Hi, I need a one-off for our engineering outreach table: a working 3D printer built out of toy building bricks that prints in hot glue. Visitors should recognise the bricks at once and see how every axis moves. Students will write the moves themselves. Someone can stand there and start and stop the glue by hand, that's fine.

It should print things up to 75 x 75 mm and 25 mm tall, weighing up to 50 g, in lines no wider than 2 mm, at 10 mm of line a second or better. Lines should land within 1 mm of where they were sent. It gets half a metre square of desk, cables included, under a shelf 650 mm up, and that height has to be enough for loading too. It takes ordinary glue sticks, 7.2 mm thick and 100 mm long, and changing one mustn't need tools. Student programs will run it into its end stops at full power, and that mustn't break anything. I'd also like a spot at the front where they can clip on light add-ons of their own.

The room has earthed 115 V sockets. No live part may be within reach, and the heat must limit itself if somebody forgets to switch off. Anything we make has to fit the usual brick system: studs 4.8 mm across and 1.7 mm high, 8 mm apart, bricks 9.6 mm high, pin holes 4.9 mm. One more thing: our shop won't take on a job that is more than 70% bought-in by volume, so work out what we make ourselves. We need one this year, and no more are planned.

---

**What a glue line asks of a brick machine**

A line 1.5 mm wide and 1 mm high at 10 mm/s is 15 mm³/s. A 7.2 mm stick has a section of 40.7 mm², so it must advance 0.37 mm/s. The loads are small until something hits a stop. The servos I choose stall at 0.5 N·m, and a toy cross axle bears about 0.36 N·m. Four studs hold only about 10 N in tension. Those two limits shape most of what follows.

1. **The bed moves in X and Y; the head only rises.** A head on an overhead XY gantry would leave the bed still. But this head is about 220 mm tall with its stick feed, and it trails a mains cord, so the gantry would swing both. Moving the 128 mm bed through 88 mm sweeps 216 mm, which fits the 248 mm between the frame's sides.

2. **A box frame with a bridge, not a mast.** A single 48 mm post with an arm to the middle of the bed, 140 mm out, would carry the 3 N head with 3 × 140 / 48 = 9 N of pull on its studs. That is nearly all that four studs hold. A bridge on two towers puts the weight into compression. The four posts are L-shaped, 48 x 48 mm and two studs thick, with the bond changing at each course. Trusses tie the towers.

3. **Slides that can't lift off.** Nylon skids run on smooth tiles, 80 mm long on X and 96 mm on Y. Plain toothed racks would drive them but not hold them down, so my racks carry a 2 mm flange, and two spring fingers on each skid lie under it. An 8-tooth pinion moves 25.6 mm a turn. X is driven directly: 135 rpm gives 57 mm/s. On Y, mitre gears turn the corner and an 8:24 pair spans the 16 mm down to the pinion axle. That gives 19 mm/s.

4. **End stops that give way.** At stall Y's 3:1 train would put 1.5 N·m on its axle. The stop lugs therefore slope 35° from upright: the skid rides up against its fingers until the teeth skip. I estimate this at no more than 35 N on X and 70 N on Y. With a working radius of 25.6 / 2π = 4.07 mm, that is 0.14 and 0.29 N·m, both under 0.36. Sliding needs an estimated 1.3 and 2.6 N.

5. **The lift is guided by ground rods, not by bricks.** A column sliding between the bridge walls, with 0.1 mm of play a side over 28.8 mm of height, would swing the nozzle 0.2 / 28.8 × 176 = 1.2 mm each way. That alone breaks the 1 mm target. Two 5 mm rods with four bronze bushes in a 31.6 mm block give 0.03 / 31.6 × 102 = 0.1 mm.

6. **A slip clutch on each side of the lift.** An 8 drives a 40 outside each wall, and a pinion inside it lifts a rack on the head. Each driving 8 is turned only by a friction pin that slips at 0.015 N·m, so a pinion axle sees 0.075 N·m. After friction I expect about 30 N of lift from the two together, against the head's 3 N. A set collar on one rod is the lower stop and leaves 0.4 mm under the nozzle.

7. **A ram pushes the stick.** A toothed wheel on the stick's side would need no reloading stroke, but it has to put the whole force into soft glue through a tooth or two. The ram presses on the end. I estimate 16 N for melt and sleeve. The small 3 V gearmotor slips at 0.006 N·m, only 1.5 N at a pinion, so the train is 69:1. That makes 102 N without friction, of which I expect 30 to 62% to arrive: 31 to 63 N. At 80 rpm the ram moves 0.49 mm/s. The brick seams that carry this pull are cemented.

8. **A hot end that limits itself.** Melting 20 mm³/s takes about 0.019 g/s × 400 J/g = 8 W. A 20 W PTC cartridge covers it and holds itself at 180 °C. It sits in an aluminium body with a 216 °C thermal fuse in the live core and an earth screw. A glass-filled PPS casing with a screwed cover shuts in the live parts. The head's left wall is too close for ABS, so it is a hollow nylon piece with a 7.3 mm air gap.

9. **Control.** An NXT controller has three motor outputs, which go to X, Y and Z. The feed has its own cells and a hand-operated reversing switch, as the brief allows. Three microswitches home the axes. A 92 mm fan blows across the bed to set the glue.

10. **We mould the 2 x 4 brick.** The printer takes over 300 of them, far more than of any printed piece. Printed studs have to be cut to size and glued, which is acceptable on a bracket but not for a whole frame. A one-cavity ABS tool gives bricks that grip, about 2.2 cm³ each, or some 0.7 litre in all.

11. **Add-ons.** Light ones clip to the open studs along the top of the front rail. A connector with two pins also hangs under the front bridge wall. On the head its pins would stop the lift.

**Who makes what**

- Moulded in ABS: 2 x 4 bricks, with 0.6° of draft. Ribs and tubes in the tool are cut steel-safe and dressed until a shot grips a bought brick.
- Printed in resin, for fine teeth and slit pins: slide racks, lift racks, ram, connector. The slide racks and the ram lie on their sides, so supports touch neither teeth nor sockets; the lift racks lie flat.
- Sintered in nylon: skids, head back, head wall, guide bracket, motor case, three feed gears, cable clip, cord clamp. Bearing and rod seats are sized in jigs afterwards.
- Machined: melt body (aluminium), nozzle (brass), gun casing and cover (PPS).
- Laser cut and powder-coated: the 111.6 mm square bed sheet, 1.5 mm aluminium.
- Bought: the other LEGO bricks, plates, beams, gears, axles and pins; controller, servos, gearmotor, fan, heater, fuse, rods, bushes, switches, screws.

**Putting it together**

1. Lay the floor, rim and Y rails. Hook on the Y skids, lay the pinions in the racks and push one axle through both.
2. Press on the deck with its servo. Hook on the X skids, lay their pinions in the racks, press on the bed with its servo, and push in the two X axles last.
3. Raise the posts; fit the X and Y switches, fan, top rails and tower legs.
4. Build the head round its printed back, screw on the hot end, pin on the lift racks, slide in the guide rods, then drop in stick and ram and fit the feed gears.
5. Close the bridge walls on the guide bracket and Z servo, and lower the whole into the towers.
6. Add the tower tops, trusses, controller and cables. The X cable is clipped under the bed's front edge. The mains cord is clamped in the casing and again at a rear post.

To reload, raise the head, pull off one 12-tooth gear by hand, lift out the ram, drop in a stick, and put ram and gear back. The hot end comes out backward on two screws.

**Verdicts**

- Print size: met. Travel is 88.4 x 88.4 mm for the 75 x 75, all of it over the sheet, and the nozzle rises to 32.4 mm over the bed for the 25.
- 50 g print: met for the slides; it adds 0.5 N to them, and their drives are rated at 10 and 20 N. But it takes 50 / 3.9 = 13 sticks, so programs must pause with the head raised for each reload, which is to be tried out.
- Line speed: to be tested under load. On paper the feed supplies 13 mm/s of a 1.5 x 1 mm line, and the slower slide does 19 mm/s unloaded.
- Line width: to be tested. The bore is 1.5 mm, but glue spreads.
- 1 mm accuracy: to be tested. I expect 0.2 mm of backlash on X and 0.6 mm on Y, which programs must take up, plus 0.1 mm at the nozzle and 0.3 mm each way by which the loose bed sheet can shift.
- Desk and shelf: met without the screens, which must keep within the same 500 x 500 mm and 650 mm. About 385 x 410 mm with cables, not counting the leads on to the wall sockets and the fan's 12 V adapter; 427 mm tall, and 536 mm with the ram coming out of a raised head.
- Tool-free stick change: met; the 12-tooth gear is only pressed on its axle, and the ram is free once it is off.
- Driven into stops: axle torques are within limits on paper; skipping and slipping forces to be tested.
- Add-on spot: met by the 27 x 2 open studs along the top of the front rail, which the screens must leave free. The connector adds two pins on the front of the bridge, about 120 mm behind the printer's front edge. It has no pin holes: a full-length pin in a middle hole, or one standing up from an upright hole, would foul the lift rack.
- Brick sizes: met as drawn, with studs 4.8 mm across, 1.7 mm high and 8 mm apart, bricks 9.6 mm high and pin holes 4.9 mm. Printed with the 0.3 mm of play that sockets get, studs would be 4.8 - 0.3 = 4.5 mm and miss the size, so they are printed oversize and cut to 4.8 mm through a jig. Printed pin holes must be reamed to size.
- Live parts and overheating: covered by the casing, earth, PTC and fuse; to be tested before visitors come near.
- 70% bought-in: not shown yet, to be tallied from the final parts list before the shop takes the job on. The 0.7 litre of moulded bricks alone allows 0.7 × 70 / 30 = 1.6 litre of bought parts.
- Bricks and axes in view: met as drawn. The frame is of studded bricks, its front has a gap 88 mm wide from 25.6 mm up, and the lift's large gears turn outside the bridge walls.
- Students' own moves: met; the NXT runs programs loaded through its USB socket.

Weak spots I accept: the program can't start or stop the glue. X can be homed only after Y. Cemented seams can't be rebuilt. The rest stays open. Bricks near the hot end may reach 70 to 80 °C, which needs measuring; any that soften must become nylon, like the left wall. The fan's lower edge is 17 mm above the bed and its rear edge ends 8 mm in front of the nozzle's line, so low layers get less air; if they sag in a trial print, the fan needs a duct down to the bed. A blocked nozzle would raise the melt from the rated 7.4 bar to 63 / 40.7 = 1.55 MPa, or 15.5 bar; the inlet's crimp must be tested hot to 102 / 40.7 = 2.5 MPa, or 25 bar, the push without friction. The nozzle is hot and exposed, which I can't accept: clear screens, set outside the loops of the X cable in front and the Y cable on the right, must close the frame's sides and its top round the head, with grilles at the fan and opposite it, a door that stays locked until the nozzle is cool, and the glue switch moved outside from behind the front right post. They hold heat in, so the bricks must be measured behind them.

**The nozzle is still bare**

The model that follows doesn't yet have the screens or the moved switch, so protection from the hot nozzle is missed. How the screens are held, the gap that lets the head rise through their top, and the door's lock have still to be worked out. The screens, the switch and the tests of crimp, live parts, overheating and brick temperature hold up its release to the outreach table.

design.py (build123d, millimetres) builds the pieces and their assembly, and ends with product, the parts list, where each made piece names the folder of its shop programs. Its other words: bodies: what moves as one, the first standing still; joins: how the copies of a body hold; joints: a tree, each at 0 in the pose drawn; stops: copies that meet at the end of a range; couples: gears, screws, belts and cables; cables: drawn only; order: each copy with the way it comes from, and how far; show: about six seconds of the product at work; bends: pressed aside as the other moves; yearly: how many are made in a year; spec: the ratings, loads, sizes and flows of such a product; drives: what moves each axis; tools: tool points with their payload. Part 1 of 4:

FILE: design.py
"""A hot-glue 3D printer built of toy bricks: a bed on two stacked slides under a head that lifts."""

import functools
import math
from collections import defaultdict, namedtuple

from build123d import *


# ---------------------------------------------------------------- sizes of the brick system
PITCH = 8.0  # stud to stud
PLATE = 3.2  # one level; a brick is three
BRICK = 3 * PLATE
PLAY = 0.1  # on each side of an element
STUD_D, STUD_H = 4.8, 1.7
GRIP = 0.03  # by which walls, tubes and posts squeeze a stud, on each side
WALL = (PITCH - STUD_D) / 2 - PLAY + GRIP
BRICK_WALL, RIB, ROOF = 1.2, 0.7, 1.0  # a brick's wall reaches each stud by a rib
TUBE_R = PITCH / math.sqrt(2) - STUD_D / 2 + GRIP
POST_R = (PITCH - STUD_D) / 2 + GRIP
SOCKET_H = 1.9
PRINT_PLAY = 0.3  # across a printed socket or bore: more than the print strays, and filled by glue
SOCKET_SLOT = 0.8  # by which all sockets of a row but the first are longer than wide
UNIT = PITCH - 2 * PLAY  # width of a beam, bush or link
TILE_GROOVE = 0.3
HOLE_D, HOLE_Z, RECESS_D, RECESS_H = 4.9, 5.8, 6.2, 0.8  # LEGO Technic pin hole
BOSS_D, STUD_BORE = 6.7, 3.0
AXLE_D, AXLE_WEB, AXLE_TIGHT, AXLE_LEAD = 4.78, 1.8, 0.05, 0.4  # LEGO Technic cross axle
PIN_D, PIN_BORE, COLLAR_D, COLLAR_L = 4.95, 3.1, 6.0, 1.5
PIN_SLIT, SLIT_L, BARB_D, BARB_L, BARB_W = 1.0, 6.4, 5.5, 0.7, 2.4
HALF_UNIT = PITCH / 2 - 2 * PLAY  # what the short end of a three-quarter pin holds
LINK_W, LINK_HOLES = UNIT, 11
BUSH_D, BUSH_WAIST, BUSH_RIM = 7.4, 6.4, 1.4
WHEEL_D, WHEEL_W, TYRE_D = 24.0, 3.8, 30.4
STRETCH = 0.97  # a rubber bore, as a part of what it is pulled over

# The 2 x 4 brick, moulded here to the LEGO system's sizes
DRAFT = 0.6
MOULDED_ROOF, MOULDED_RIB = 1.1, 0.9

# Gears are module 1, 20 degrees, with the system's stub teeth.
PRESSURE, ADDENDUM, DEDENDUM, TOOTH = 20, 0.85, 1.15, 1.4
GEAR_W, GEAR_FACE, GEAR_WEB, GEAR_RIM, SPOKE = 7.6, 3.7, 1.4, 1.5, 1.2
SNUG = 0.2 / PITCH  # in studs: a gear pushed home to its beam passes the next row with 0.5 to spare
MITRE_TEETH, MITRE_R, MITRE_APEX, MITRE_FACE, MITRE_BACK = 12, 6.5, 6.8, 2.6, 1.1
# A rack has ten teeth to four studs. Its flank angle gives it the gears' base pitch, its tips stop short of an 8's root, and it leaves 0.15 of backlash.
RACK_PITCH, RACK_ADDENDUM, RACK_TOOTH, PINION_R = 3.2, 0.53, 1.62, 4
RACK_FLANK = math.degrees(math.acos(math.pi * math.cos(math.radians(PRESSURE)) / RACK_PITCH))
RACK_LINE, RAM_LINE = 5.0, 5.6  # pitch line over each rack's underside


def level(n):
    return n * PLATE


def hole(n):
    """Height of the holes in a beam that lies on level n."""
    return level(n) + HOLE_Z


# ---------------------------------------------------------------- sizes of the printer
# The origin is the front left corner of the base.
WIDTH, DEPTH = 35, 38  # studs
X_SHIFT = 5.0  # the bed's place on its slide
X_RANGE, Y_RANGE, Z_RANGE, FEED_RANGE = (-45.2, 43.2), (-48.2, 40.2), (-1.6, 30.4), (-52.8, 52)
X_AXLE = (17 * PITCH + X_SHIFT, hole(32))  # x, z
Y_MOTOR_AXLE = (11 * PITCH, hole(14))  # x, z
Y_LAY_AXLE, Y_AXLE = (19 * PITCH, hole(14)), (19 * PITCH, hole(9))  # y, z
Z_MOTOR_AXLE, Z_AXLE = (14 * PITCH, hole(100)), (17 * PITCH, hole(100))
FEED_AXLES = {
    "feed motor": (30 * PITCH, hole(105) - 3 * PITCH), "feed first": (30 * PITCH, hole(105)), "feed second": (26 * PITCH, hole(106)),
    "feed third": (23 * PITCH, hole(106)), "feed fourth": (21 * PITCH, hole(106)), "feed pinion": (19 * PITCH, hole(106)),
    "feed idler": (19 * PITCH, hole(112)),
}
HEAD_ROW = 18.5  # middle plane of head and bridge
HEAD_Y = HEAD_ROW * PITCH
SHEET_W, SHEET_T = 14 * PITCH - 4 * PLAY, 1.5
CLIP_BORE, CLIP_Z, CLIP_SLOT, CLIP_THROAT, CLIP_MOUTH, CLIP_LIP = 4.3, 5.8, 2.1, 1.7, 3.1, (1.2, 1.7)  # for the flat NXT cable, 6.5 x 2.3

# Slides
FLANGE_W, FLANGE_H, STOP_W, STOP_H = 2, 2, 5, 6.4  # on a rack's side: the flange that holds a skid down, and the width of the lug that stops it; then the height of the skid's neck
STOP_RAMP = 35  # degrees from upright, of the lug's ends and of the skid's neck
FINGER_L, FINGER_T, FINGER_GAP, FINGER_LIFT, FINGER_ROOM = 18, 1.6, 0.2, 2.2, 2
SKID_STUDS, SKID_WAIST, SKID_WALL, RUNNER_TIP = 5, 4, 3, 3
X_RUNNER, Y_RUNNER = 10 * PITCH, 12 * PITCH
X_SKID, Y_SKID = (26, 31, 39), (4, 8, 14)  # levels of its sole, of the rack beside it and of its top

# Lift. The head's back and the guide bracket count x and y from the front left corner of the head's shaft
SHAFT = (17 * PITCH, 18 * PITCH)
LIFT_PINS, LIFT_PIN_X, LIFT_EDGE = (94, 100), 19 * PITCH, 3.7  # the pins' levels and place
LIFT_TEETH, LIFT_TAIL, LIFT_LEAD = range(-10, 2), 9, 1  # counted from the tooth that faces the pinion's axis; the tail's back, from that axis
ROD_D, ROD_X, ROD_Y, ROD_LENGTHS, ROD_SEAT, ROD_TIGHT = 5, (31, 49), 22, (80, 75), 10, 0.04
BEARING_D, BEARING_L, BEARING_PLAY, BEARING_TIGHT, BEARING_WALL = 8, 8, 0.03, 0.04, 1.9  # sintered bush ISO 2795
GUIDE_Z, GUIDE_H = 235, 31.6  # the block that holds the four bushes
SHELF_Z = GUIDE_Z + GUIDE_H + Z_RANGE[1]
BRIDGE_LEVEL, BRACKET_Y = 97, (PLAY - 2 * PITCH, 3 * PITCH - PLAY)
TIE_X, BRACKET_FRONT_PIN, BRACKET_REAR_PINS, PASSING = (24.6, 39.4), 3 * PITCH, (4 * PITCH, 8 * PITCH), 0.5
EAR_AT, EAR_R, EAR_T, EAR_LEAD = (2 * PITCH, BRICK + HOLE_Z), 4.5, 3.3, 0.3  # x and z of the bracket's ears, at a hole of the beams that carry the Z pinions
Z_SWITCH_X, STRIKER_X, STRIKER_REACH = 44, (30, 39), 38.4
SET_COLLAR_D, SET_COLLAR_L = 10, 6  # DIN 705 A 5
BACK_LEVELS, BACK_Y = (71, 81, 91), 2 * PITCH + PLAY  # foot, shoulder and top of the head's back, and its rear face

# The wall left of the hot end: the levels of its foot and top, and the skin that its hollow leaves
SIDE_LEVELS, SIDE_SKIN = (51, 70), 1.6

# The grey connector under the front Z gear: its middle, its height, and the level at which it hangs under the front wall
CONNECTOR_AT, CONNECTOR_H, CONNECTOR_LEVEL = (18 * PITCH, hole(91)), 7.4, BRIDGE_LEVEL - 1

# Feed
RAM_STUDS, RAM_BACKED, RAM_Z, FIN_T = 17, 8, 283.2, 2.4
STICK_D, STICK_L, STICK_AT = 7.2, 100, (10, PITCH / 2)  # a standard 7 mm glue stick
CHUTE_W, CHUTE_STRAIGHT, CHUTE_LEAN, CHUTE_RAMP, CHUTE_H, CHUTE_LAND = 7.8, 13, 0.9, 15, 73, 0.6
GUN = (SHAFT[0] + STICK_AT[0], HEAD_Y)

# Hot end, with z = 0 under the casing
GUN_Z = 159.2
NOZZLE_L, NOZZLE_AF, NOZZLE_HEX, NOZZLE_CONE, NOZZLE_TIP, NOZZLE_BORE, NOZZLE_WAY, NOZZLE_LAND = 10, 8, 4, 7, 3, 1.5, 3, 4
THREAD_D, THREAD_P, THREAD_L, THREAD_LEAD_IN, RELIEF_D, RELIEF_L = 6, 1, 14, 0.7, 4.6, 2
MELT_R, MELT_BACK, MELT_CORNER, MELT_H, FOOT_W, FOOT_H, CHAMBER_D, CHAMBER_DEPTH = 5.5, 19.5, 2, 35, 7.6, 1, 7.4, 31
SPIGOT_D, SPIGOT_H, NECK_D, NECK_H = 9.6, 6, 9, 3
HEATER_D, HEATER_L, HEATER_OFFSET, HEATER_HOLE = 8, 22, 9.6, 8.05
FUSE_D, FUSE_L, FUSE_Z, FUSE_HOLE = 4.4, 11, 5.5, 4.5
EARTH_Y, EARTH_DEPTH, EARTH_THREAD, TAG_D, TAG_T, TAG_REACH, TAG_BARREL = 16.6, 9, 7, 6, 0.8, 4.1, (2.4, 6)
SLEEVE_D, SLEEVE_L, SLEEVE_SEAT, SLEEVE_BORE, LIP_D, LIP_Z, LIP_L = 12, 21, 8.8, 7.5, 6.9, 10, 3
FERRULE_D, FERRULE_BORE, FERRULE_L = 12.7, 11.9, 14
CASING_R, CASING_BACK, CASING_WALL, CASING_CORNER, CASING_FLOOR, CASING_HOLE = 9, 23, 2, 3.2, 6, 6.4
CASING_H, CASING_ROOM = level(BACK_LEVELS[0]) - GUN_Z, MELT_H + SLEEVE_L + 0.5
NOSE_W, NOSE_H = 3.5, 7  # by which the casing's sides draw in toward the nozzle
LUG_Y, LUG_H, COVER_T, INLET_FUNNEL = BACK_Y - STICK_AT[1], 16, 3, 10
LUG_SCREWS, COVER_SCREW = [(x, CASING_H + 6) for x in (-6, 6)], (0, CASING_FLOOR / 2)  # x, z
CORD_D, CORD_GROOVE, CORD_SQUEEZED = 5.8, 6, 5  # the mains cord, and the width and depth of the grooves that clamp it
CLAMP = (3 * PITCH, 14, 7)
M3, M3_P, M3_CLEAR, NUT_AF, NUT_H, WASHER_T, SET_SCREW_L, KEY_HOLE = 3, 0.5, 3.4, 5.5, 2.4, 0.5, 5, 3.5  # ISO 4032, 7089 and 4026
INSERT_D, INSERT_L, INSERT_HOLE = 4, 4, 6.8

# Bought units
SERVO_LUGS, SERVO_LUG_Z, SERVO_HALF = (-7 * PITCH, -8 * PITCH, -9 * PITCH), BRICK, 2.5 * PITCH - PLAY
SERVO_DRUM, SERVO_DRUM_R = (-62, -11.5), 17.5
SERVO_JACK = Location(Plane((-88, 0, -1.5), x_dir=(0, -1, 0), z_dir=(-1, 0, 0)))
JACK_W, JACK_H, JACK_DEPTH, CATCH_X, CATCH_W, CATCH_DEPTH, PLUG_OUT = 10, 8, 6, -3, 4, 2, 3
FAN_W, FAN_T, FAN_FLANGE, FAN_HOLES, FAN_HUB, FAN_LABEL = 92, 25, 4.5, 82.5, 34, (27, 0.3)
FAN_THROAT, FAN_THROAT_L, FAN_MOUTH, FAN_WALL, FAN_SIDES, FAN_TIP_GAP = 87, 10, 102, 1.1, 90.4, 1  # the duct flares toward both faces, as far as its flat sides let it
STRUT_W, STRUT_T, STRUT_OFFSET, STRUT_ANGLE, LEAD_STRUT_W, LEAD_HOLE, LEAD_AT = 3.5, 2.5, 13, 15, 7.5, 4.4, (-24.3, 41.3)
BLADES, BLADE_T, BLADE_CAMBER, BLADE_Z = 7, 1.2, 1.6, -1.5
BLADE_SECTIONS = ((12, 0, 20, 52), (23, -1, 25, 41), (33, -5, 31, 32), (44, -12, 36, 27))  # radius, sweep, chord and pitch
FAN_AT = (2 * PITCH, 94.3, 210.6)
FAN_PLUG = (8.2, 4.9, 12.7)
NXT_W, NXT_H, NXT_D, NXT_R, NXT_WALL, NXT_CAP, NXT_SPLIT = 66, 111, 40, 7, 2, 8, 24
NXT_AT = (32 * PITCH, -PLAY, 146.5)
NXT_PORTS, NXT_PORT_Y, JACK_OFFSET, SOCKET_BOX = (-23, -7.7, 7.7, 23), -27.5, 1.5, (13, 14, 7)
NXT_PINS = [(x * PITCH, hole(n)) for x in (31, 33) for n in (38, 50)]
SCREEN_W, SCREEN_H, SCREEN_Z, KEY_Z = 43, 29, 21, -10.5
GEARMOTOR_W, GEARMOTOR_H, GEARMOTOR_L, SHAFT_D, SHAFT_FLAT = 12, 10, 22, 3, 1
NUT_SEAT = 10.9  # from the gearmotor's axis
SWITCH_L, SWITCH_D, SWITCH_H, SWITCH_HOLES, LEVER_REACH, LEVER_LEFT = 20, 10, 6.2, 9.5, 5, 2.5
MAINS_SWITCH, MAINS_PLUG = (70, 30, 20), (28, 24, 22)
COIN_D, COIN_T, COINS = 30.6, 2.15, 5

BASE, UNDER = (Align.CENTER, Align.CENTER, Align.MIN), (Align.CENTER, Align.CENTER, Align.MAX)


# ---------------------------------------------------------------- bricks, plates, tiles and beams
def studs(wide, long, z):
    with Locations((0, 0, z)), GridLocations(PITCH, PITCH, long, wide):
        Cylinder(STUD_D / 2, STUD_H, align=BASE)


def element(wide, long, height, studded=True):
    """A hollow block along x, standing on z = 0. Tubes, or posts in a single row, grip the studs below."""
    length, width, wall = long * PITCH - 2 * PLAY, wide * PITCH - 2 * PLAY, BRICK_WALL if height > PLATE else WALL
    with BuildPart() as block:
        Box(length, width, height, align=BASE)
        with BuildSketch():
            Rectangle(length - 2 * wall, width - 2 * wall)
            if wall < WALL:
                with GridLocations(PITCH, width - 2 * wall, long, 2):
                    Rectangle(RIB, 2 * (WALL - wall), mode=Mode.SUBTRACT)
                with GridLocations(length - 2 * wall, PITCH, 2, wide):
                    Rectangle(2 * (WALL - wall), RIB, mode=Mode.SUBTRACT)
            if long > 1:
                with GridLocations(PITCH, PITCH, long - 1, max(wide - 1, 1)):
                    Circle(TUBE_R if wide > 1 else POST_R, mode=Mode.SUBTRACT)
                    if wide > 1:
                        Circle(STUD_D / 2)
        extrude(amount=height - ROOF, mode=Mode.SUBTRACT)
        if studded:
            studs(wide, long, height)
        else:
            with BuildSketch():
                Rectangle(length, width)
                Rectangle(length - 2 * TILE_GROOVE, width - 2 * TILE_GROOVE, mode=Mode.SUBTRACT)
            extrude(amount=TILE_GROOVE, mode=Mode.SUBTRACT)
    return block.part


def beam_holes(long):
    return [(k + 1 - long / 2) * PITCH for k in range(long - 1)] or [0]


def pin_hole(width=UNIT):
    """The room of a pin hole with its two recesses, along z about the origin."""
    with BuildPart(mode=Mode.PRIVATE) as room:
        Cylinder(HOLE_D / 2, width)
        with Locations((0, 0, width / 2), (0, 0, -width / 2)):
            Cylinder(RECESS_D / 2, 2 * RECESS_H)
    return room.part


def short_pin_hole():
    """The room for the short end of a three-quarter pin, counterbored from +z, in a piece that stands on z = 0."""
    hole_room = pin_hole(HALF_UNIT)
    with BuildPart(mode=Mode.PRIVATE) as room:
        with Locations((0, 0, HALF_UNIT / 2)):
            add(hole_room)
        with Locations((0, 0, HALF_UNIT)):
            Cylinder(RECESS_D / 2, UNIT - HALF_UNIT, align=BASE)
    return room.part


def beam(long):
    """A brick one stud wide with pin holes along y, and hollow studs."""
    length, depth, holes = long * PITCH - 2 * PLAY, BRICK - ROOF, beam_holes(long)
    with BuildPart(mode=Mode.PRIVATE) as pockets:
        with BuildSketch():
            Rectangle(length - 2 * WALL, UNIT - 2 * WALL)
        extrude(amount=depth if long > 1 else SOCKET_H)
        if long > 1:
            with BuildSketch(Plane.XZ):
                with Locations([(x, HOLE_Z) for x in holes]):
                    Circle(BOSS_D / 2)
                    Rectangle(BOSS_D, BRICK, align=(Align.CENTER, Align.MIN))
            extrude(amount=UNIT, both=True, mode=Mode.SUBTRACT)
            with Locations([(x, 0) for x in holes]):
                Cylinder(POST_R, HOLE_Z, align=BASE, mode=Mode.SUBTRACT)
    with BuildPart() as block:
        Box(length, UNIT, BRICK, align=BASE)
        add(pockets.part, mode=Mode.SUBTRACT)
        studs(1, long, BRICK)
        with Locations((0, 0, BRICK)), GridLocations(PITCH, PITCH, long, 1):
            Cylinder(STUD_BORE / 2, STUD_H, align=BASE, mode=Mode.SUBTRACT)
        room = pin_hole()
        with Locations([Location((x, 0, HOLE_Z), (90, 0, 0)) for x in holes]):
            add(room, mode=Mode.SUBTRACT)
    return block.part


def make_beam_1x1():
    return beam(1)


def make_beam_1x2():
    return beam(2)


def make_beam_1x4():
    return beam(4)


def make_beam_1x6():
    return beam(6)


def make_beam_1x8():
    return beam(8)


def make_beam_1x10():
    return beam(10)


def make_beam_1x16():
    return beam(16)


def make_brick_1x1():
    return element(1, 1, BRICK)


def make_brick_1x2():
    return element(1, 2, BRICK)


def make_brick_1x3():
    return element(1, 3, BRICK)


def make_brick_1x4():
    return element(1, 4, BRICK)


def make_brick_1x6():
    return element(1, 6, BRICK)


def make_brick_1x8():
    return element(1, 8, BRICK)


def make_brick_2x2():
    return element(2, 2, BRICK)


def make_brick_2x3():
    return element(2, 3, BRICK)


def brick_outside():
    """What the mould's cavity forms: the block and its eight studs."""
    with BuildPart(mode=Mode.PRIVATE) as outside:
        with BuildSketch():
            Rectangle(4 * PITCH - 2 * PLAY, 2 * PITCH - 2 * PLAY)
        extrude(amount=BRICK, taper=DRAFT)
        studs(2, 4, BRICK)
    return outside.part


def brick_inside():
    """What the mould's core forms. Ribs and tubes grip the studs below, and their draft leads them in."""
    length, width, depth = 4 * PITCH - 2 * (PLAY + BRICK_WALL), 2 * PITCH - 2 * (PLAY + BRICK_WALL), BRICK - MOULDED_ROOF
    lean, rib = depth * math.tan(math.radians(DRAFT)), 2 * (WALL - BRICK_WALL)
    with BuildPart(mode=Mode.PRIVATE) as inside:
        with BuildSketch():
            Rectangle(length, width)
        extrude(amount=depth, taper=DRAFT)
        with BuildSketch():
            with GridLocations(PITCH, width, 4, 2):
                Rectangle(MOULDED_RIB, rib)
            with GridLocations(length, PITCH, 2, 2):
                Rectangle(rib, MOULDED_RIB)
        extrude(amount=depth, taper=-DRAFT, mode=Mode.SUBTRACT)
        with GridLocations(PITCH, PITCH, 3, 1):
            Cone(TUBE_R, TUBE_R + lean, depth, align=BASE, mode=Mode.SUBTRACT)
            Cone(STUD_D / 2, STUD_D / 2 - lean, depth, align=BASE)
    return inside.part


def make_brick_2x4():
    outside, inside = brick_outside(), brick_inside()
    with BuildPart() as brick:
        add(outside)
        add(inside, mode=Mode.SUBTRACT)
    return brick.part


def make_brick_2x6():
    return element(2, 6, BRICK)


def make_brick_2x8():
    return element(2, 8, BRICK)


def make_brick_2x10():
    return element(2, 10, BRICK)


def make_plate_1x2():
    return element(1, 2, PLATE)


def make_plate_1x3():
    return element(1, 3, PLATE)


def make_plate_1x4():
    return element(1, 4, PLATE)


def make_plate_1x6():
    return element(1, 6, PLATE)


def make_plate_1x8():
    return element(1, 8, PLATE)


def make_plate_2x2():
    return element(2, 2, PLATE)


def make_plate_2x3():
    return element(2, 3, PLATE)


def make_plate_2x4():
    return element(2, 4, PLATE)


def make_plate_2x6():
    return element(2, 6, PLATE)


def make_plate_2x8():
    return element(2, 8, PLATE)


def make_plate_2x10():
    return element(2, 10, PLATE)


def make_plate_4x4():
    return element(4, 4, PLATE)


def make_plate_4x8():
    return element(4, 8, PLATE)


def make_plate_6x6():
    return element(6, 6, PLATE)


def make_plate_6x12():
    return element(6, 12, PLATE)


def make_plate_8x16():
    return element(8, 16, PLATE)


def make_tile_1x1():
    return element(1, 1, PLATE, studded=False)


def make_tile_1x2():
    return element(1, 2, PLATE, studded=False)


def make_tile_1x4():
    return element(1, 4, PLATE, studded=False)


def make_tile_1x6():
    return element(1, 6, PLATE, studded=False)


def make_tile_1x8():
    return element(1, 8, PLATE, studded=False)


def make_tile_2x2():
    return element(2, 2, PLATE, studded=False)


# ---------------------------------------------------------------- axles, pins and gears
def cross(web=AXLE_WEB - AXLE_TIGHT, across=AXLE_D - AXLE_TIGHT):
    """The section of an axle; as it stands, that of the hole that grips one."""
    with BuildSketch(mode=Mode.PRIVATE) as section:
        Rectangle(2 * across, web)
        Rectangle(web, 2 * across)
        Circle(across / 2, mode=Mode.INTERSECT)
    return section.sketch


def axle(long):
    half, r = long * PITCH / 2 - PLAY, AXLE_D / 2
    with BuildPart() as rod:
        with BuildSketch(Plane.XZ):
            Polygon((0, -half), (r - AXLE_LEAD, -half), (r, AXLE_LEAD - half), (r, half - AXLE_LEAD), (r - AXLE_LEAD, half), (0, half), align=None)
        revolve(axis=Axis.Z, revolution_arc=360)
        extrude(cross(AXLE_WEB, 2 * AXLE_D), amount=half, both=True, mode=Mode.INTERSECT)
    return rod.part


def make_axle_3():
    return axle(3)


def make_axle_4():
    return axle(4)


def make_axle_5():
    return axle(5)


def make_axle_7():
    return axle(7)


def make_axle_12():
    return axle(12)


def make_axle_16():
    return axle(16)


def pin(long):
    """A friction pin: its collar at z = 0, one unit below it and the rest above. The barbs on its slit ends snap into a hole's recess."""
    low, high, r, bore = PLAY - PITCH, (long - 1) * PITCH - PLAY, PIN_D / 2, PIN_BORE / 2
    with BuildPart() as tube:
        with BuildSketch(Plane.XZ):
            for end, way in ((low, 1), (high, -1)):
                Polygon((bore + 0.2, end), (r - 0.3, end), (BARB_D / 2, end + way * (BARB_L - 0.15)), (BARB_D / 2, end + way * BARB_L), (bore + 0.2, end + way * BARB_L), align=None)
        revolve(axis=Axis.Z)
        Box(COLLAR_D, BARB_W, 2 * long * PITCH, mode=Mode.INTERSECT)
        with BuildSketch(Plane.XZ):
            Polygon((bore, low), (r - 0.3, low), (r, low + BARB_L), (r, -COLLAR_L / 2), (COLLAR_D / 2, -COLLAR_L / 2), (COLLAR_D / 2, COLLAR_L / 2),
                    (r, COLLAR_L / 2), (r, high - BARB_L), (r - 0.3, high), (bore, high), align=None)
        revolve(axis=Axis.Z)
        for end in (low, high):
            with Locations((0, 0, end)):
                Box(PIN_SLIT, COLLAR_D, 2 * min(SLIT_L, abs(end)), mode=Mode.SUBTRACT)
    return tube.part


def make_pin():
    return pin(2)


def make_long_pin():
    return pin(3)


def make_short_pin():
    return pin(1.5)


def make_axle_pin():
    """A friction pin below its collar, and two units of cross axle above it."""
    pinned, keyed = pin(2), axle(2)
    with BuildPart() as shaft:
        add(pinned)
        split(bisect_by=Plane.XY, keep=Keep.BOTTOM)
        Cylinder(COLLAR_D / 2, COLLAR_L / 2, align=BASE)
        with Locations((0, 0, PITCH)):
            add(keyed)
    return shaft.part


def make_half_pin():
    """A friction pin below its collar, and a hollow stud above it."""
    pinned = pin(2)
    with BuildPart() as peg:
        add(pinned)
        split(bisect_by=Plane.XY.offset(-PLAY), keep=Keep.BOTTOM)
        with BuildSketch(Plane.XY.offset(-PLAY)):
            Circle(STUD_D / 2)
            Circle(PIN_BORE / 2, mode=Mode.SUBTRACT)
        extrude(amount=STUD_H)
    return peg.part


def make_bush():
    half, r, waist = UNIT / 2, BUSH_D / 2, BUSH_WAIST / 2
    with BuildPart() as bush:
        with BuildSketch(Plane.XZ):
            Polygon((0, -half), (r, -half), (r, BUSH_RIM - half), (waist, BUSH_RIM + 0.5 - half), (waist, half - BUSH_RIM - 0.5), (r, half - BUSH_RIM), (r, half), (0, half), align=None)
        revolve(axis=Axis.Z)
        extrude(cross(), amount=half, both=True, mode=Mode.SUBTRACT)
    return bush.part


def liftarm(holes):
    """A studless beam."""
    with BuildPart() as link:
        with BuildSketch():
            SlotCenterToCenter((holes - 1) * PITCH, LINK_W)
        extrude(amount=UNIT / 2, both=True)
        room = pin_hole()
        with GridLocations(PITCH, PITCH, holes, 1):
            add(room, mode=Mode.SUBTRACT)
    return link.part


def make_link():
    return liftarm(LINK_HOLES)


def make_clutch_link():
    return liftarm(3)


def toothed(teeth, apex=None):
    """The outline of a spur gear, with one tooth on +x; or the section of a mitre gear, so far from its apex."""
    spread = math.sqrt(2) if apex else 1  # on its back cone a mitre gear has the flanks of a spur gear so much larger
    pitch, angle = spread * teeth / 2, math.radians(PRESSURE)
    base, root, tip = pitch * math.cos(angle), pitch - DEDENDUM, pitch + ADDENDUM
    start = max(base, root)

    def flank(r, turn, side):
        roll = math.acos(min(base / r, 1))
        half = TOOTH / teeth + spread * (math.tan(angle) - angle - math.tan(roll) + roll)
        r = apex * r / (2 * pitch - r) if apex else r
        return r * math.cos(turn + side * half), r * math.sin(turn + side * half)

    with BuildSketch(mode=Mode.PRIVATE) as outline:
        with BuildLine():
            for k in range(teeth):
                turn, step = 2 * math.pi * k / teeth, 2 * math.pi / teeth
                for side in (-1, 1):
                    ThreePointArc(*(flank(r, turn, side) for r in (start, (start + tip) / 2, tip)))
                    if start > root:
                        Line(flank(root, turn, side), flank(start, turn, side))
                Line(flank(tip, turn, -1), flank(tip, turn, 1))
                Line(flank(root, turn, 1), flank(root, turn + step, -1))
        make_face()
    return outline.sketch


def gear(teeth, face, holes=(), ribs=0, spokes=()):
    """A gear about z. With holes it has a thin web between rim and bosses, or else a grid of spokes so far from its axis."""
    inner = teeth / 2 - DEDENDUM - GEAR_RIM
    with BuildPart() as wheel:
        extrude(toothed(teeth), amount=face / 2, both=True)
        if holes:
            Cylinder(inner, UNIT, mode=Mode.SUBTRACT)
            if spokes:
                with BuildSketch():
                    with Locations([Location((x, 0)) for x in spokes] + [Location((0, y), 90) for y in spokes]):
                        Rectangle(SPOKE, teeth)
                    Circle(inner + GEAR_RIM / 2, mode=Mode.INTERSECT)
                extrude(amount=GEAR_WEB, both=True)
            else:
                Cylinder(inner, GEAR_WEB)
            if ribs:
                with PolarLocations(inner - ribs / 2, 4):
                    Box(ribs + 0.4, SPOKE, face)
        with BuildSketch():
            with Locations((0, 0), *holes):
                Circle(min(BOSS_D / 2, teeth / 2 - DEDENDUM - 0.05))
        extrude(amount=GEAR_W / 2, both=True)
        with BuildSketch():
            add(cross())
            if holes:
                with Locations(*holes):
                    Circle(HOLE_D / 2)
        extrude(amount=UNIT, both=True, mode=Mode.SUBTRACT)
    return wheel.part


def quartered(*points):
    """The points, and the same turned by one, two and three right angles."""
    return [p for x, y in points for p in ((x, y), (-y, x), (-x, -y), (y, -x))]


def make_gear_8():
    return gear(8, GEAR_W)


def make_gear_12():
    return gear(12, GEAR_W)


def make_gear_24():
    return gear(24, GEAR_FACE, quartered((4, 4)))


def make_gear_36():
    return gear(36, UNIT - 2, quartered((PITCH, 0)), ribs=4)


def make_gear_40():
    return gear(40, GEAR_FACE, quartered((4, 4), (12, 4), (12, -4)), ribs=6, spokes=(-12, -4, 4, 12))


def make_mitre_gear():
    """Its teeth stand on a disc, from z = 0 toward the apex."""
    with BuildPart() as wheel:
        loft([toothed(MITRE_TEETH, MITRE_APEX), Pos(0, 0, MITRE_FACE) * toothed(MITRE_TEETH, MITRE_APEX - MITRE_FACE)], ruled=True)
        Cylinder(MITRE_R, MITRE_BACK, align=UNDER)
        Cylinder(MITRE_R, UNIT, rotation=(0, 0, 180 / MITRE_TEETH), mode=Mode.INTERSECT)
        extrude(cross(), amount=UNIT, both=True, mode=Mode.SUBTRACT)
    return wheel.part


def make_wheel():
    """A belt pulley with six holes, over which the tyre is stretched."""
    r, half = WHEEL_D / 2, WHEEL_W / 2
    with BuildPart() as wheel:
        with BuildSketch(Plane.XZ):
            Polygon((0, -half), (3.3, -half), (3.3, -0.8), (r - 1.6, -0.8), (r - 1.6, -half), (r, -half), (r, half), (r - 1.6, half), (r - 1.6, 0.8), (3.3, 0.8), (3.3, half), (0, half), align=None)
        revolve(axis=Axis.Z)
        with PolarLocations(7.3, 6, 30):
            Cylinder(BOSS_D / 2, WHEEL_W)
            Cylinder(HOLE_D / 2, WHEEL_W, mode=Mode.SUBTRACT)
        extrude(cross(), amount=half, both=True, mode=Mode.SUBTRACT)
    return wheel.part


def make_tyre():
    with BuildPart() as tyre:
        Cylinder(TYRE_D / 2, WHEEL_W)
        fillet(tyre.edges().filter_by(GeomType.CIRCLE), 1.5)
        Cylinder(STRETCH * WHEEL_D / 2, WHEEL_W, mode=Mode.SUBTRACT)
    return tyre.part


# ---------------------------------------------------------------- printed pieces
def patch(x, y, mode=Mode.ADD):
    """A rectangle between the two x and the two y."""
    with Locations((sum(x) / 2, sum(y) / 2)):
        Rectangle(x[1] - x[0], y[1] - y[0], mode=mode)


def over(first, last):
    """From one line of the stud grid to another, less the play."""
    return first * PITCH + PLAY, last * PITCH - PLAY


def printed_studs(*points):
    """They are printed oversize, and cut to this size through a jig."""
    with Locations(*points):
        Cylinder(STUD_D / 2, STUD_H, align=BASE)


def printed_sockets(*points):
    with Locations(*points):
        Cylinder((STUD_D + PRINT_PLAY) / 2, SOCKET_H, align=BASE, mode=Mode.SUBTRACT)


def socket_row(first, *others):
    """Sockets along x. The first is round and sets the piece; the others are slots, which take up the print's error in length."""
    with BuildSketch(mode=Mode.PRIVATE) as row:
        with Locations((first, 0)):
            Circle((STUD_D + PRINT_PLAY) / 2)
        with Locations([(x, 0) for x in others]):
            SlotCenterToCenter(SOCKET_SLOT, STUD_D + PRINT_PLAY)
    return row.sketch


def centred(count, step):
    return [(k + 0.5 - count / 2) * step for k in range(count)]


def rack_teeth(places, line):
    """Teeth that point along +y, centred on the given x, with their pitch line at y = line."""
    root = RACK_TOOTH + 2 * DEDENDUM * math.tan(math.radians(RACK_FLANK))
    with BuildSketch(mode=Mode.PRIVATE) as teeth:
        with Locations([(x, line - DEDENDUM) for x in places]):
            Trapezoid(root, RACK_ADDENDUM + DEDENDUM, 90 - RACK_FLANK, align=(Align.CENTER, Align.MIN))
    return teeth.sketch


def toothed_bar(long, line):
    """Along x on z = 0, teeth up."""
    with BuildPart(mode=Mode.PRIVATE) as bar:
        Box(long * PITCH - 2 * PLAY, UNIT, line - DEDENDUM, align=BASE)
        teeth = rack_teeth(centred(int(long * PITCH / RACK_PITCH), RACK_PITCH), line)
        extrude(Plane.XZ * teeth, amount=UNIT / 2, both=True)
    return bar.part


def rack(long, side=(FLANGE_W, FLANGE_H), ramp=0):
    """It has a flange along its +y side"""
    with BuildPart() as bar:
        add(toothed_bar(long, RACK_LINE))
        with BuildSketch(Plane.XZ.offset(-UNIT / 2)):
            Trapezoid(long * PITCH - 2 * PLAY, side[1], 90 - ramp, align=(Align.CENTER, Align.MIN))
        extrude(amount=-side[0])
        extrude(socket_row(*centred(long, PITCH)), amount=SOCKET_H, mode=Mode.SUBTRACT)
    return bar.part


def make_rack():
    return rack(4)


def make_short_rack():
    return rack(2)


def make_stop_rack():
    """Its flange is a lug up to the pitch line. A skid that is driven against it rides up its ramp, which lifts the pinions out of mesh."""
    return rack(2, (STOP_W, RACK_LINE), STOP_RAMP)


def skid_axis(levels):
    """Height of the pinion's axle over the skid's sole."""
    return level(levels[1] - levels[0]) + RACK_LINE + PINION_R


def skid(runner, between_stops, levels):
    """A runner along x with its rack toward -y. Two spring fingers lie under the rack's flange; the groove between them ends their give."""
    flange, top = (level(n - levels[0]) for n in levels[1:])
    head, neck = SKID_STUDS * PITCH / 2 - PLAY, between_stops * PITCH / 2 - PLAY
    waist, finger = neck - SKID_WAIST, flange - FINGER_LIFT
    tip, back = waist + FINGER_L, finger - FINGER_T - FINGER_ROOM
    prow = neck + RACK_LINE * math.tan(math.radians(STOP_RAMP))
    with BuildPart() as shoe:
        with BuildSketch(Plane.XZ):
            Polygon((0, 0), (runner / 2 - 2, 0), (runner / 2, 1), (runner / 2, RUNNER_TIP), (waist, back), (0, back), align=None)
            Polygon((0, finger - FINGER_T), (tip, finger - FINGER_T), (tip, flange - 1), (tip - 1, flange - FINGER_GAP), (tip - 2, flange - FINGER_GAP), (tip - 4, finger), (0, finger), align=None)
            patch((0, waist), (back, flange))
            Polygon((0, flange), (neck, flange), (prow, flange + RACK_LINE), (prow, flange + STOP_H), (0, flange + STOP_H), align=None)
            patch((0, head), (flange + STOP_H, top))
            patch((0, waist - SKID_WALL), (SKID_WALL, finger - SKID_WALL), Mode.SUBTRACT)
            patch((PITCH + 2, head - SKID_WALL), (flange + STOP_H + SKID_WALL, top - SKID_WALL), Mode.SUBTRACT)
            with Locations((PITCH / 2, skid_axis(levels))):  # a bearing to each side of the middle, so that it serves either hand
                Circle(HOLE_D / 2, mode=Mode.SUBTRACT)
            mirror(about=Plane.YZ)
        extrude(amount=UNIT / 2, both=True)
        with BuildSketch(Plane.XZ.offset(UNIT / 2)):
            patch((-waist, waist), (finger, flange))
            patch((-prow, prow), (flange, flange + FLANGE_H + PASSING))
        extrude(amount=-FLANGE_W - PRINT_PLAY, mode=Mode.SUBTRACT)
        printed_studs(*[(x, 0, top) for x in centred(SKID_STUDS, PITCH)])
    return shoe.part


def make_x_skid():
    return skid(X_RUNNER, 3, X_SKID)


def make_y_skid():
    return skid(Y_RUNNER, SKID_STUDS, Y_SKID)


def make_cable_clip():
    """The size of a 1 x 2 brick. The flat cable snaps in on edge from below, up into the arch: the jaws pinch it, and their lips close under it."""
    with BuildPart() as clip:
        with BuildSketch(Plane.YZ):
            Polygon((CLIP_MOUTH / 2, 0), (UNIT / 2, 0), (UNIT / 2, BRICK), (0, BRICK), (0, CLIP_Z), (CLIP_SLOT / 2, CLIP_Z), (CLIP_SLOT / 2, CLIP_LIP[1]),
                    (CLIP_THROAT / 2, CLIP_LIP[1]), (CLIP_THROAT / 2, CLIP_LIP[0]), align=None)
            mirror(about=Plane.YZ)
            with Locations((0, CLIP_Z)):
                Circle(CLIP_BORE / 2, mode=Mode.SUBTRACT)
        extrude(amount=PITCH - PLAY, both=True)
        printed_studs(*[(x, 0, BRICK) for x in centred(2, PITCH)])
    return clip.part


def make_ram():
    """A long rack whose -x end lies on the glue stick. Two layers of plates back its upper part, and a fin as deep its lower part."""
    half, bare = RAM_STUDS * PITCH / 2 - PLAY, RAM_STUDS - RAM_BACKED
    with BuildPart() as ram:
        add(toothed_bar(RAM_STUDS, RAM_LINE))
        with BuildSketch(Plane.XZ):
            patch((-half, bare * PITCH - half - 2 * PLAY - PRINT_PLAY), (-2 * PLATE, 0))
        extrude(amount=FIN_T / 2, both=True)
        extrude(socket_row(*centred(RAM_STUDS, PITCH)[bare:]), amount=SOCKET_H, mode=Mode.SUBTRACT)
    return ram.part


def make_lift_rack():
    """Half a unit thick on z = 0, with the pinion's axis at the origin. It is the same from both faces, and so serves front and rear."""
    pins, root = [(LIFT_PIN_X - Z_AXLE[0], hole(n) - Z_AXLE[1]) for n in LIFT_PINS], PINION_R + DEDENDUM
    foot, top = (LIFT_TEETH[0] - 0.5) * RACK_PITCH, (LIFT_TEETH[-1] + 0.5) * RACK_PITCH
    back, shoulder = pins[0][0] + LIFT_EDGE, pins[0][1] - LIFT_EDGE
    with BuildPart() as bar:
        with BuildSketch():
            Polygon((root, foot), (LIFT_TAIL - LIFT_LEAD, foot), (LIFT_TAIL, foot + LIFT_LEAD), (LIFT_TAIL, shoulder), (back, shoulder), (back, top), (root, top), align=None)
            teeth = rack_teeth([k * RACK_PITCH for k in LIFT_TEETH], -PINION_R)
            add(teeth, rotation=90)
        extrude(amount=HALF_UNIT)
        room = pin_hole(HALF_UNIT)
        with Locations([(x, y, HALF_UNIT / 2) for x, y in pins]):
            add(room, mode=Mode.SUBTRACT)
    return bar.part


def make_connector():
    """Three units wide, with two pins that stand out toward -y, and no pin holes, in which a pin could foul the lift. The front rack's tail runs in a notch in its back, which covers the teeth there."""
    (x, z), half = CONNECTOR_AT, UNIT / 2
    seat, pinned = level(CONNECTOR_LEVEL) - z, pin(2)
    notch = Z_AXLE[0] - x + PINION_R - RACK_ADDENDUM - PASSING, Z_AXLE[0] - x + LIFT_TAIL + PASSING
    with BuildPart(mode=Mode.PRIVATE) as peg:
        add(pinned)
        split(bisect_by=Plane.XY, keep=Keep.TOP)
        Cylinder(COLLAR_D / 2, half, align=UNDER)
    with BuildPart() as connector:
        with BuildSketch():
            SlotCenterToCenter(2 * PITCH, UNIT)
        extrude(amount=CONNECTOR_H / 2, both=True)
        with Locations([Location((side * PITCH, -half, 0), (90, 0, 0)) for side in (-1, 1)]):
            add(peg.part)
        with BuildSketch():  # it hangs from the wall by a neck behind the gear, since on the column its pins would stop the lift
            with Locations((-PITCH, 0)):
                Circle(BOSS_D / 2)
        extrude(amount=seat)
        with BuildSketch(Plane.XY.offset(seat)):
            patch(over(-2, 0), (-PITCH - half, BOSS_D / 2))
        extrude(amount=PLATE)
        printed_studs(*[(k * PITCH, -PITCH, seat + PLATE) for k in (-1.5, -0.5)])
        with BuildSketch():
            patch(notch, (half - HALF_UNIT - PASSING, PITCH))
        extrude(amount=2 * BRICK, both=True, mode=Mode.SUBTRACT)
    return connector.part


def make_head_back():
    """Built into the head's column: the chute that keeps the stick straight, the hot end's seat, and the block that rides on the rods."""
    shoulder, top = (level(n - BACK_LEVELS[0]) for n in BACK_LEVELS[1:])
    low = GUIDE_Z - level(BACK_LEVELS[0])
    high, boss = low + GUIDE_H, BEARING_D / 2 + BEARING_WALL
    left, right, mouth = STICK_AT[0] - CHUTE_W / 2, STICK_AT[0] + CHUTE_W / 2, over(0, 2)
    with BuildPart() as back:
        for x, y, height in ((over(-1, 4), over(0, 2), PLATE), (over(0, 3), (PLAY, BACK_Y), shoulder), (mouth, (PLAY, BACK_Y), top), (mouth, over(0, 1), CHUTE_H)):
            with BuildSketch():
                patch(x, y)
            extrude(amount=height)
        with BuildSketch(Plane.XZ):  # the stick falls left of the pinions, and the ramp brings it under the ram
            Polygon((left, 0), (right, 0), (right, CHUTE_H - PLATE), (mouth[1] - CHUTE_LAND, CHUTE_H), (mouth[0] + CHUTE_LAND, CHUTE_H),
                    (left - CHUTE_LEAN, CHUTE_H - CHUTE_RAMP), (left, CHUTE_STRAIGHT), align=None)
        extrude(amount=-PITCH - PLAY, mode=Mode.SUBTRACT)
        with BuildSketch(Plane.XY.offset(PLATE)):  # the floor of the fin's slot is the ram's stop
            patch((0, STICK_AT[0]), (STICK_AT[1] - FIN_T / 2 - PRINT_PLAY, STICK_AT[1] + FIN_T / 2 + PRINT_PLAY))
        extrude(amount=CHUTE_H, mode=Mode.SUBTRACT)
        with BuildSketch(Plane.XY.offset(low)):
            with Locations((sum(ROD_X) / 2, ROD_Y)):
                SlotCenterToCenter(ROD_X[1] - ROD_X[0], 2 * boss)
            patch((STICK_AT[0] + CASING_R + PASSING, ROD_X[0]), (BACK_Y, ROD_Y + boss))
        extrude(amount=GUIDE_H)
        with BuildSketch(Plane.XY.offset(LUG_H + PASSING)):
            patch((PITCH, ROD_X[0]), (BACK_Y, BACK_Y + PLATE))
        extrude(amount=high - LUG_H - PASSING)
        with BuildSketch(Plane.XY.offset(high)):  # it strikes the home switch
            patch(STRIKER_X, (ROD_Y, STRIKER_REACH))
        extrude(amount=-PLATE)
        with BuildSketch(Plane.XY.offset(low + BEARING_L)):
            for x in ROD_X:
                patch((x - boss - PLAY, x + boss + PLAY), (ROD_Y - BEARING_D / 2, STRIKER_REACH))
        extrude(amount=GUIDE_H - 2 * BEARING_L, mode=Mode.SUBTRACT)
        with Locations([(x, ROD_Y, low) for x in ROD_X]):
            Cylinder(BEARING_D / 2, GUIDE_H, align=BASE, mode=Mode.SUBTRACT)
        with Locations([Location((STICK_AT[0] + x, BACK_Y, z - CASING_H), (90, 0, 0)) for x, z in LUG_SCREWS]):
            Cylinder(INSERT_D / 2, INSERT_HOLE, align=BASE, mode=Mode.SUBTRACT)
        wings = [(x * PITCH, y * PITCH) for x in (-0.5, 3.5) for y in (0.5, 1.5)]
        printed_sockets(*wings)
        printed_studs(*[(*wing, PLATE) for wing in wings], *[(2.5 * PITCH, k * PITCH, shoulder) for k in (0.5, 1.5)], *[(k * PITCH, 1.5 * PITCH, top) for k in (0.5, 1.5)])
    return back.part


def make_head_wall():
    """Three studs along x. It stands too near the hot end for bricks, so it is nylon, and hollow toward the casing on its -y side."""
    half, height = 1.5 * PITCH - PLAY, level(SIDE_LEVELS[1] - SIDE_LEVELS[0])
    with BuildPart() as wall:
        Box(2 * half, UNIT, height, align=BASE)
        with BuildSketch(Plane.XZ.offset(UNIT / 2)):  # the air gap, open at the back
            patch((PLATE - half, half), (PLATE, height - PLATE))
        extrude(amount=SIDE_SKIN - UNIT, mode=Mode.SUBTRACT)
        printed_sockets(*[(x, 0) for x in centred(3, PITCH)[1:]])
        printed_studs(*[(x, 0, height) for x in centred(3, PITCH)])
    return wall.part


def make_guide_bracket():
    """A tie through the head's window, pinned to both walls of the bridge, with a shelf from which the rods hang; z = 0 is the walls' underside.

    An ear at each end hangs on the beam that carries the Z pinion, so that the lift, run against its lower stop, can't pull the wall's courses apart.
    """
    (front, rear), shelf = BRACKET_Y, SHELF_Z - level(BRIDGE_LEVEL)
    inside, (ear_x, ear_z) = rear - UNIT + PASSING, EAR_AT
    with BuildPart() as bracket:
        with BuildSketch(Plane.XY.offset(-2 * PLAY)):
            patch(TIE_X, (front, rear))
            patch((BRACKET_FRONT_PIN - LIFT_EDGE, TIE_X[1]), (front, front + UNIT - PASSING))
            patch((TIE_X[0], BRACKET_REAR_PINS[1] + PITCH / 2), (inside, rear))
            patch((TIE_X[0] + SKID_WALL, TIE_X[1] - SKID_WALL), (front + UNIT - PASSING, inside), Mode.SUBTRACT)
        extrude(amount=BRICK + 2 * PLAY)
        with BuildSketch(Plane.XY.offset(shelf)):
            patch((TIE_X[0], ROD_X[1] + 6), (inside, 4 * PITCH + PLAY))
        extrude(amount=-shelf - 2 * PLAY)
        with BuildSketch(Plane.XZ.offset(-front - EAR_T), Plane.XZ.offset(-rear)):
            Polygon((TIE_X[0], 0), (sum(TIE_X) / 2, BRICK), (ear_x + EAR_R, ear_z + EAR_R), (ear_x - EAR_R, ear_z + EAR_R), (ear_x - EAR_R, ear_z - EAR_R), align=None)
        extrude(amount=EAR_T)
        with Locations(Location((ear_x, front, ear_z), (90, 0, 0)), Location((ear_x, rear, ear_z), (-90, 0, 0))):
            CounterSinkHole(HOLE_D / 2, HOLE_D / 2 + EAR_LEAD, EAR_T, 90)
        with Locations([(x, ROD_Y, shelf) for x in ROD_X]):
            Cylinder((ROD_D - ROD_TIGHT) / 2, ROD_SEAT + 1, align=BASE, mode=Mode.SUBTRACT)
        room = short_pin_hole()
        with Locations(Location((BRACKET_FRONT_PIN, front, HOLE_Z), (-90, 0, 0)), *[Location((x, rear, HOLE_Z), (90, 0, 0)) for x in BRACKET_REAR_PINS]):
            add(room, mode=Mode.SUBTRACT)
    return bracket.part


def make_cord_clamp():
    """A saddle whose groove is shallower than the cord is thick."""
    with BuildPart() as saddle:
        Box(*CLAMP, align=BASE)
        with BuildSketch(Plane.XZ) as groove:
            patch((-CORD_GROOVE / 2, CORD_GROOVE / 2), (0, CORD_SQUEEZED))
            fillet(groove.vertices().group_by(Axis.Y)[-1], 1.5)
        extrude(amount=CLAMP[1], both=True, mode=Mode.SUBTRACT)
        with GridLocations(2 * PITCH, 1, 2, 1):
            Cylinder(M3_CLEAR / 2, CLAMP[2], align=BASE, mode=Mode.SUBTRACT)
    return saddle.part


def loose_cross():
    return cross(AXLE_WEB + PRINT_PLAY, AXLE_D + PRINT_PLAY)


def make_step_gear():
    """A 20 and a 12 in the width of one gear."""
    with BuildPart() as wheel:
        extrude(Plane.XY.offset(GEAR_W / 2) * toothed(20), amount=PRINT_PLAY - GEAR_W / 2)
        extrude(toothed(12), amount=GEAR_W / 2, both=True)
        extrude(loose_cross(), amount=UNIT, both=True, mode=Mode.SUBTRACT)
    return wheel.part


def make_ram_gear():
    """A 20 that meets the step gear's 12, on a hub that passes its 20."""
    with BuildPart() as wheel:
        extrude(Plane.XY.offset(-GEAR_W / 2) * toothed(20), amount=GEAR_W / 2 - PRINT_PLAY)
        Cylinder(PITCH / 2 + PASSING, GEAR_W)
        extrude(loose_cross(), amount=UNIT, both=True, mode=Mode.SUBTRACT)
    return wheel.part


def make_motor_case():
    """Four studs by three and two bricks high. A set screw, in a nut that slides in from the back, clamps the gearmotor in its tunnel."""
    middle = FEED_AXLES["feed motor"][1] - level(96)
    with BuildPart() as case:
        Box(4 * PITCH - 2 * PLAY, 3 * PITCH - 2 * PLAY, 2 * BRICK, align=BASE)
        studs(3, 4, 2 * BRICK)  # cut to size, like all printed studs
        with GridLocations(PITCH, 2 * PITCH, 4, 2):
            Cylinder((STUD_D + PRINT_PLAY) / 2, SOCKET_H, align=BASE, mode=Mode.SUBTRACT)
        with BuildSketch(Plane.XZ):
            with Locations((-PRINT_PLAY / 2, middle)):
                RectangleRounded(GEARMOTOR_W + PRINT_PLAY, GEARMOTOR_H + PRINT_PLAY, 2)
        extrude(amount=2 * PITCH, both=True, mode=Mode.SUBTRACT)
        with Locations(Plane((0, 0, middle), z_dir=(-1, 0, 0))):
            Cylinder(KEY_HOLE / 2, 2 * PITCH, align=BASE, mode=Mode.SUBTRACT)
        with Locations((-NUT_SEAT, -3.4, middle)):
            Box(NUT_H + PRINT_PLAY, 2 * PITCH, NUT_AF + PRINT_PLAY, align=(Align.MIN, Align.MIN, Align.CENTER), mode=Mode.SUBTRACT)
    return case.part


def flatted(d, flat):
    with BuildSketch(mode=Mode.PRIVATE) as section:
        Circle(d / 2)
        with Locations((flat, 0)):
            Rectangle(d, d, align=(Align.MIN, Align.CENTER), mode=Mode.SUBTRACT)
    return section.sketch


def make_motor_pinion():
    with BuildPart() as pinion:
        extrude(toothed(12), amount=UNIT / 2 - 0.5, both=True)
        extrude(flatted(SHAFT_D + PRINT_PLAY, SHAFT_FLAT + PRINT_PLAY / 2), amount=UNIT, both=True, mode=Mode.SUBTRACT)
    return pinion.part

# ---------------------------------------------------------------- hot end and bed
def cord_groove():
    """Seen from the casing's back: it runs from the pocket out through roof and lug."""
    with BuildSketch(mode=Mode.PRIVATE) as groove:
        patch((-CORD_GROOVE / 2, CORD_GROOVE / 2), (CASING_ROOM, CASING_H + LUG_H))
    return groove.sketch


def casing_outline():
    """Seen from the back. Its nose keeps the hot floor away from the head's yellow foot."""
    with BuildSketch(mode=Mode.PRIVATE) as outside:
        Polygon((0, 0), (CASING_R - NOSE_W, 0), (CASING_R, NOSE_H), (CASING_R, CASING_H + LUG_H), (0, CASING_H + LUG_H), align=None)
        mirror(about=Plane.YZ)
    return outside.sketch


def casing_pocket():
    with BuildSketch(mode=Mode.PRIVATE) as pocket:
        with Locations((0, CASING_FLOOR + CASING_ROOM / 2)):
            RectangleRounded(2 * (CASING_R - CASING_WALL), CASING_ROOM, CASING_CORNER)
    return pocket.sketch


def make_gun_casing():
    """An insulating shell, open at the back. Its roof traps the sleeve, and the lug on it is screwed to the head's back."""
    back = Plane.XZ.offset(-CASING_BACK)
    with BuildPart() as casing:
        with BuildSketch(Plane.YZ):
            patch((-CASING_R, CASING_BACK), (0, CASING_H))
            patch((LUG_Y, CASING_BACK), (CASING_H, CASING_H + LUG_H))
        extrude(amount=CASING_R, both=True)
        extrude(back * casing_outline(), amount=CASING_BACK + CASING_R, mode=Mode.INTERSECT)
        extrude(back * casing_pocket(), amount=CASING_BACK + CASING_R - CASING_WALL, mode=Mode.SUBTRACT)
        extrude(back * cord_groove(), amount=CORD_SQUEEZED, mode=Mode.SUBTRACT)
        Cylinder(CASING_HOLE / 2, CASING_FLOOR, align=BASE, mode=Mode.SUBTRACT)
        with Locations((0, 0, CASING_H)):
            CounterSinkHole(CHUTE_W / 2, INLET_FUNNEL / 2, CASING_H - CASING_ROOM, 90)
        with Locations(back):
            with Locations(LUG_SCREWS):
                Cylinder(M3_CLEAR / 2, CASING_BACK - LUG_Y, align=BASE, mode=Mode.SUBTRACT)
            with Locations(COVER_SCREW):
                Cylinder(M3 / 2, EARTH_DEPTH, align=BASE, mode=Mode.SUBTRACT)
    return casing.part


def make_gun_cover():
    """It shuts in the live parts, and squeezes the cord into the casing's groove."""
    with BuildPart() as cover:
        with BuildSketch():
            patch((-CASING_R, CASING_R), (0, CASING_H + LUG_H))
            with Locations(COVER_SCREW, *LUG_SCREWS):
                Circle(M3_CLEAR / 2, mode=Mode.SUBTRACT)
        extrude(amount=COVER_T)
    return cover.part


def melt_plan():
    """Round the bore at the origin and the heater behind it."""
    with BuildSketch(mode=Mode.PRIVATE) as plan:
        with Locations((0, (MELT_BACK - MELT_R) / 2)):
            RectangleRounded(2 * MELT_R, MELT_BACK + MELT_R, MELT_CORNER)
    return plan.sketch


def melt_foot():
    with BuildSketch(mode=Mode.PRIVATE) as foot:
        RectangleRounded(FOOT_W, 2 * MELT_R - 1, MELT_CORNER)
    return foot.sketch


def make_melt_body():
    """It touches the casing only with its foot. The sleeve is crimped in behind the spigot's bead."""
    top = MELT_H + SPIGOT_H
    with BuildPart() as body:
        extrude(Plane.XY.offset(FOOT_H) * melt_plan(), amount=MELT_H - FOOT_H)
        extrude(melt_foot(), amount=FOOT_H)
        with Locations((0, 0, MELT_H)):
            Cylinder(NECK_D / 2, NECK_H, align=BASE)
        with Locations((0, 0, top)):
            Cylinder(SPIGOT_D / 2, SPIGOT_H - NECK_H, align=UNDER)
        Cylinder(THREAD_D / 2, top - CHAMBER_DEPTH, align=BASE, mode=Mode.SUBTRACT)
        for d, y, floor in ((CHAMBER_D, 0, top - CHAMBER_DEPTH), (HEATER_HOLE, HEATER_OFFSET, MELT_H - HEATER_L), (M3, EARTH_Y, MELT_H - EARTH_DEPTH)):
            with Locations((0, y, floor)):
                Cylinder(d / 2, top, align=BASE, mode=Mode.SUBTRACT)
                Cone(0, d / 2, d / 2 / math.tan(math.radians(70)), align=UNDER, mode=Mode.SUBTRACT)
        with Locations(Plane((0, MELT_BACK, FUSE_Z), z_dir=(0, -1, 0))):
            Cylinder(FUSE_HOLE / 2, FUSE_L, align=BASE, mode=Mode.SUBTRACT)
    return body.part


def make_nozzle():
    """Shoulder at z = 0, M6 above it."""
    r, point = THREAD_D / 2, (NOZZLE_WAY - NOZZLE_BORE) / 2 / math.tan(math.radians(59))
    with BuildPart() as nozzle:
        with BuildSketch(Plane.XZ):
            Polygon((NOZZLE_BORE / 2, -NOZZLE_L), (NOZZLE_TIP / 2, -NOZZLE_L), (NOZZLE_CONE / 2, -NOZZLE_HEX), (NOZZLE_AF, -NOZZLE_HEX), (NOZZLE_AF, 0),
                    (RELIEF_D / 2, 0), (RELIEF_D / 2, RELIEF_L), (r, RELIEF_L), (r, THREAD_L - THREAD_LEAD_IN), (r - THREAD_LEAD_IN, THREAD_L), (NOZZLE_WAY / 2, THREAD_L),
                    (NOZZLE_WAY / 2, NOZZLE_LAND - NOZZLE_L + point), (NOZZLE_BORE / 2, NOZZLE_LAND - NOZZLE_L), align=None)
        revolve(axis=Axis.Z)
        with BuildSketch():
            RegularPolygon(NOZZLE_AF / 2, 6, major_radius=False)
        extrude(amount=THREAD_L, both=True, mode=Mode.INTERSECT)
    return nozzle.part


def make_bed_sheet():
    with BuildPart() as sheet:
        with BuildSketch():
            RectangleRounded(SHEET_W, SHEET_W, 1)
        extrude(amount=SHEET_T)
    return sheet.part


# ---------------------------------------------------------------- bought units
def rod(d, length, bore=0):
    with BuildPart() as round_bar:
        Cylinder(d / 2, length, align=BASE)
        if bore:
            Cylinder(bore / 2, length, align=BASE, mode=Mode.SUBTRACT)
    return round_bar.part


def make_heater():
    return rod(HEATER_D, HEATER_L)


def make_thermal_fuse():
    return rod(FUSE_D, FUSE_L)


def make_earth_tag():
    """A ring terminal with its crimp barrel bent up."""
    with BuildPart() as tag:
        with BuildSketch():
            Circle(TAG_D / 2)
            patch((0, TAG_REACH), (-1, 1))
            Circle(M3_CLEAR / 2, mode=Mode.SUBTRACT)
        extrude(amount=TAG_T)
        with Locations((TAG_REACH, 0)):
            Cylinder(TAG_BARREL[0] / 2, TAG_BARREL[1], align=BASE)
    return tag.part


def make_inlet_sleeve():
    """Stretched over the melt body's spigot; a lip inside the ferrule's length grips the stick and keeps the melt in."""
    seat, bore, lip, r = SLEEVE_SEAT / 2, SLEEVE_BORE / 2, LIP_D / 2, SLEEVE_D / 2
    with BuildPart() as sleeve:
        with BuildSketch(Plane.XZ):
            Polygon((seat, 0), (r, 0), (r, SLEEVE_L - 1), (r - 1, SLEEVE_L), (seat, SLEEVE_L), (lip, LIP_Z + LIP_L), (lip, LIP_Z), (bore, LIP_Z - 1),
                    (bore, SPIGOT_H), (seat, SPIGOT_H), align=None)
        revolve(axis=Axis.Z)
    return sleeve.part


def make_ferrule():
    return rod(FERRULE_D, FERRULE_L, FERRULE_BORE)


def make_glue_stick():
    with BuildPart() as stick:
        Cylinder(STICK_D / 2, STICK_L, align=BASE)
        chamfer(stick.edges().sort_by(Axis.Z)[0], 0.5)
    return stick.part


def guide_rod(length):
    with BuildPart() as shaft:
        Cylinder(ROD_D / 2, length, align=UNDER)
        chamfer(shaft.edges().filter_by(GeomType.CIRCLE), 0.4)
    return shaft.part


def make_long_rod():
    return guide_rod(ROD_LENGTHS[0])


def make_short_rod():
    return guide_rod(ROD_LENGTHS[1])


def make_guide_bush():
    with BuildPart() as bush:
        add(rod(BEARING_D + BEARING_TIGHT, BEARING_L, ROD_D + BEARING_PLAY))
        chamfer(bush.edges().filter_by(GeomType.CIRCLE), 0.3)
    return bush.part
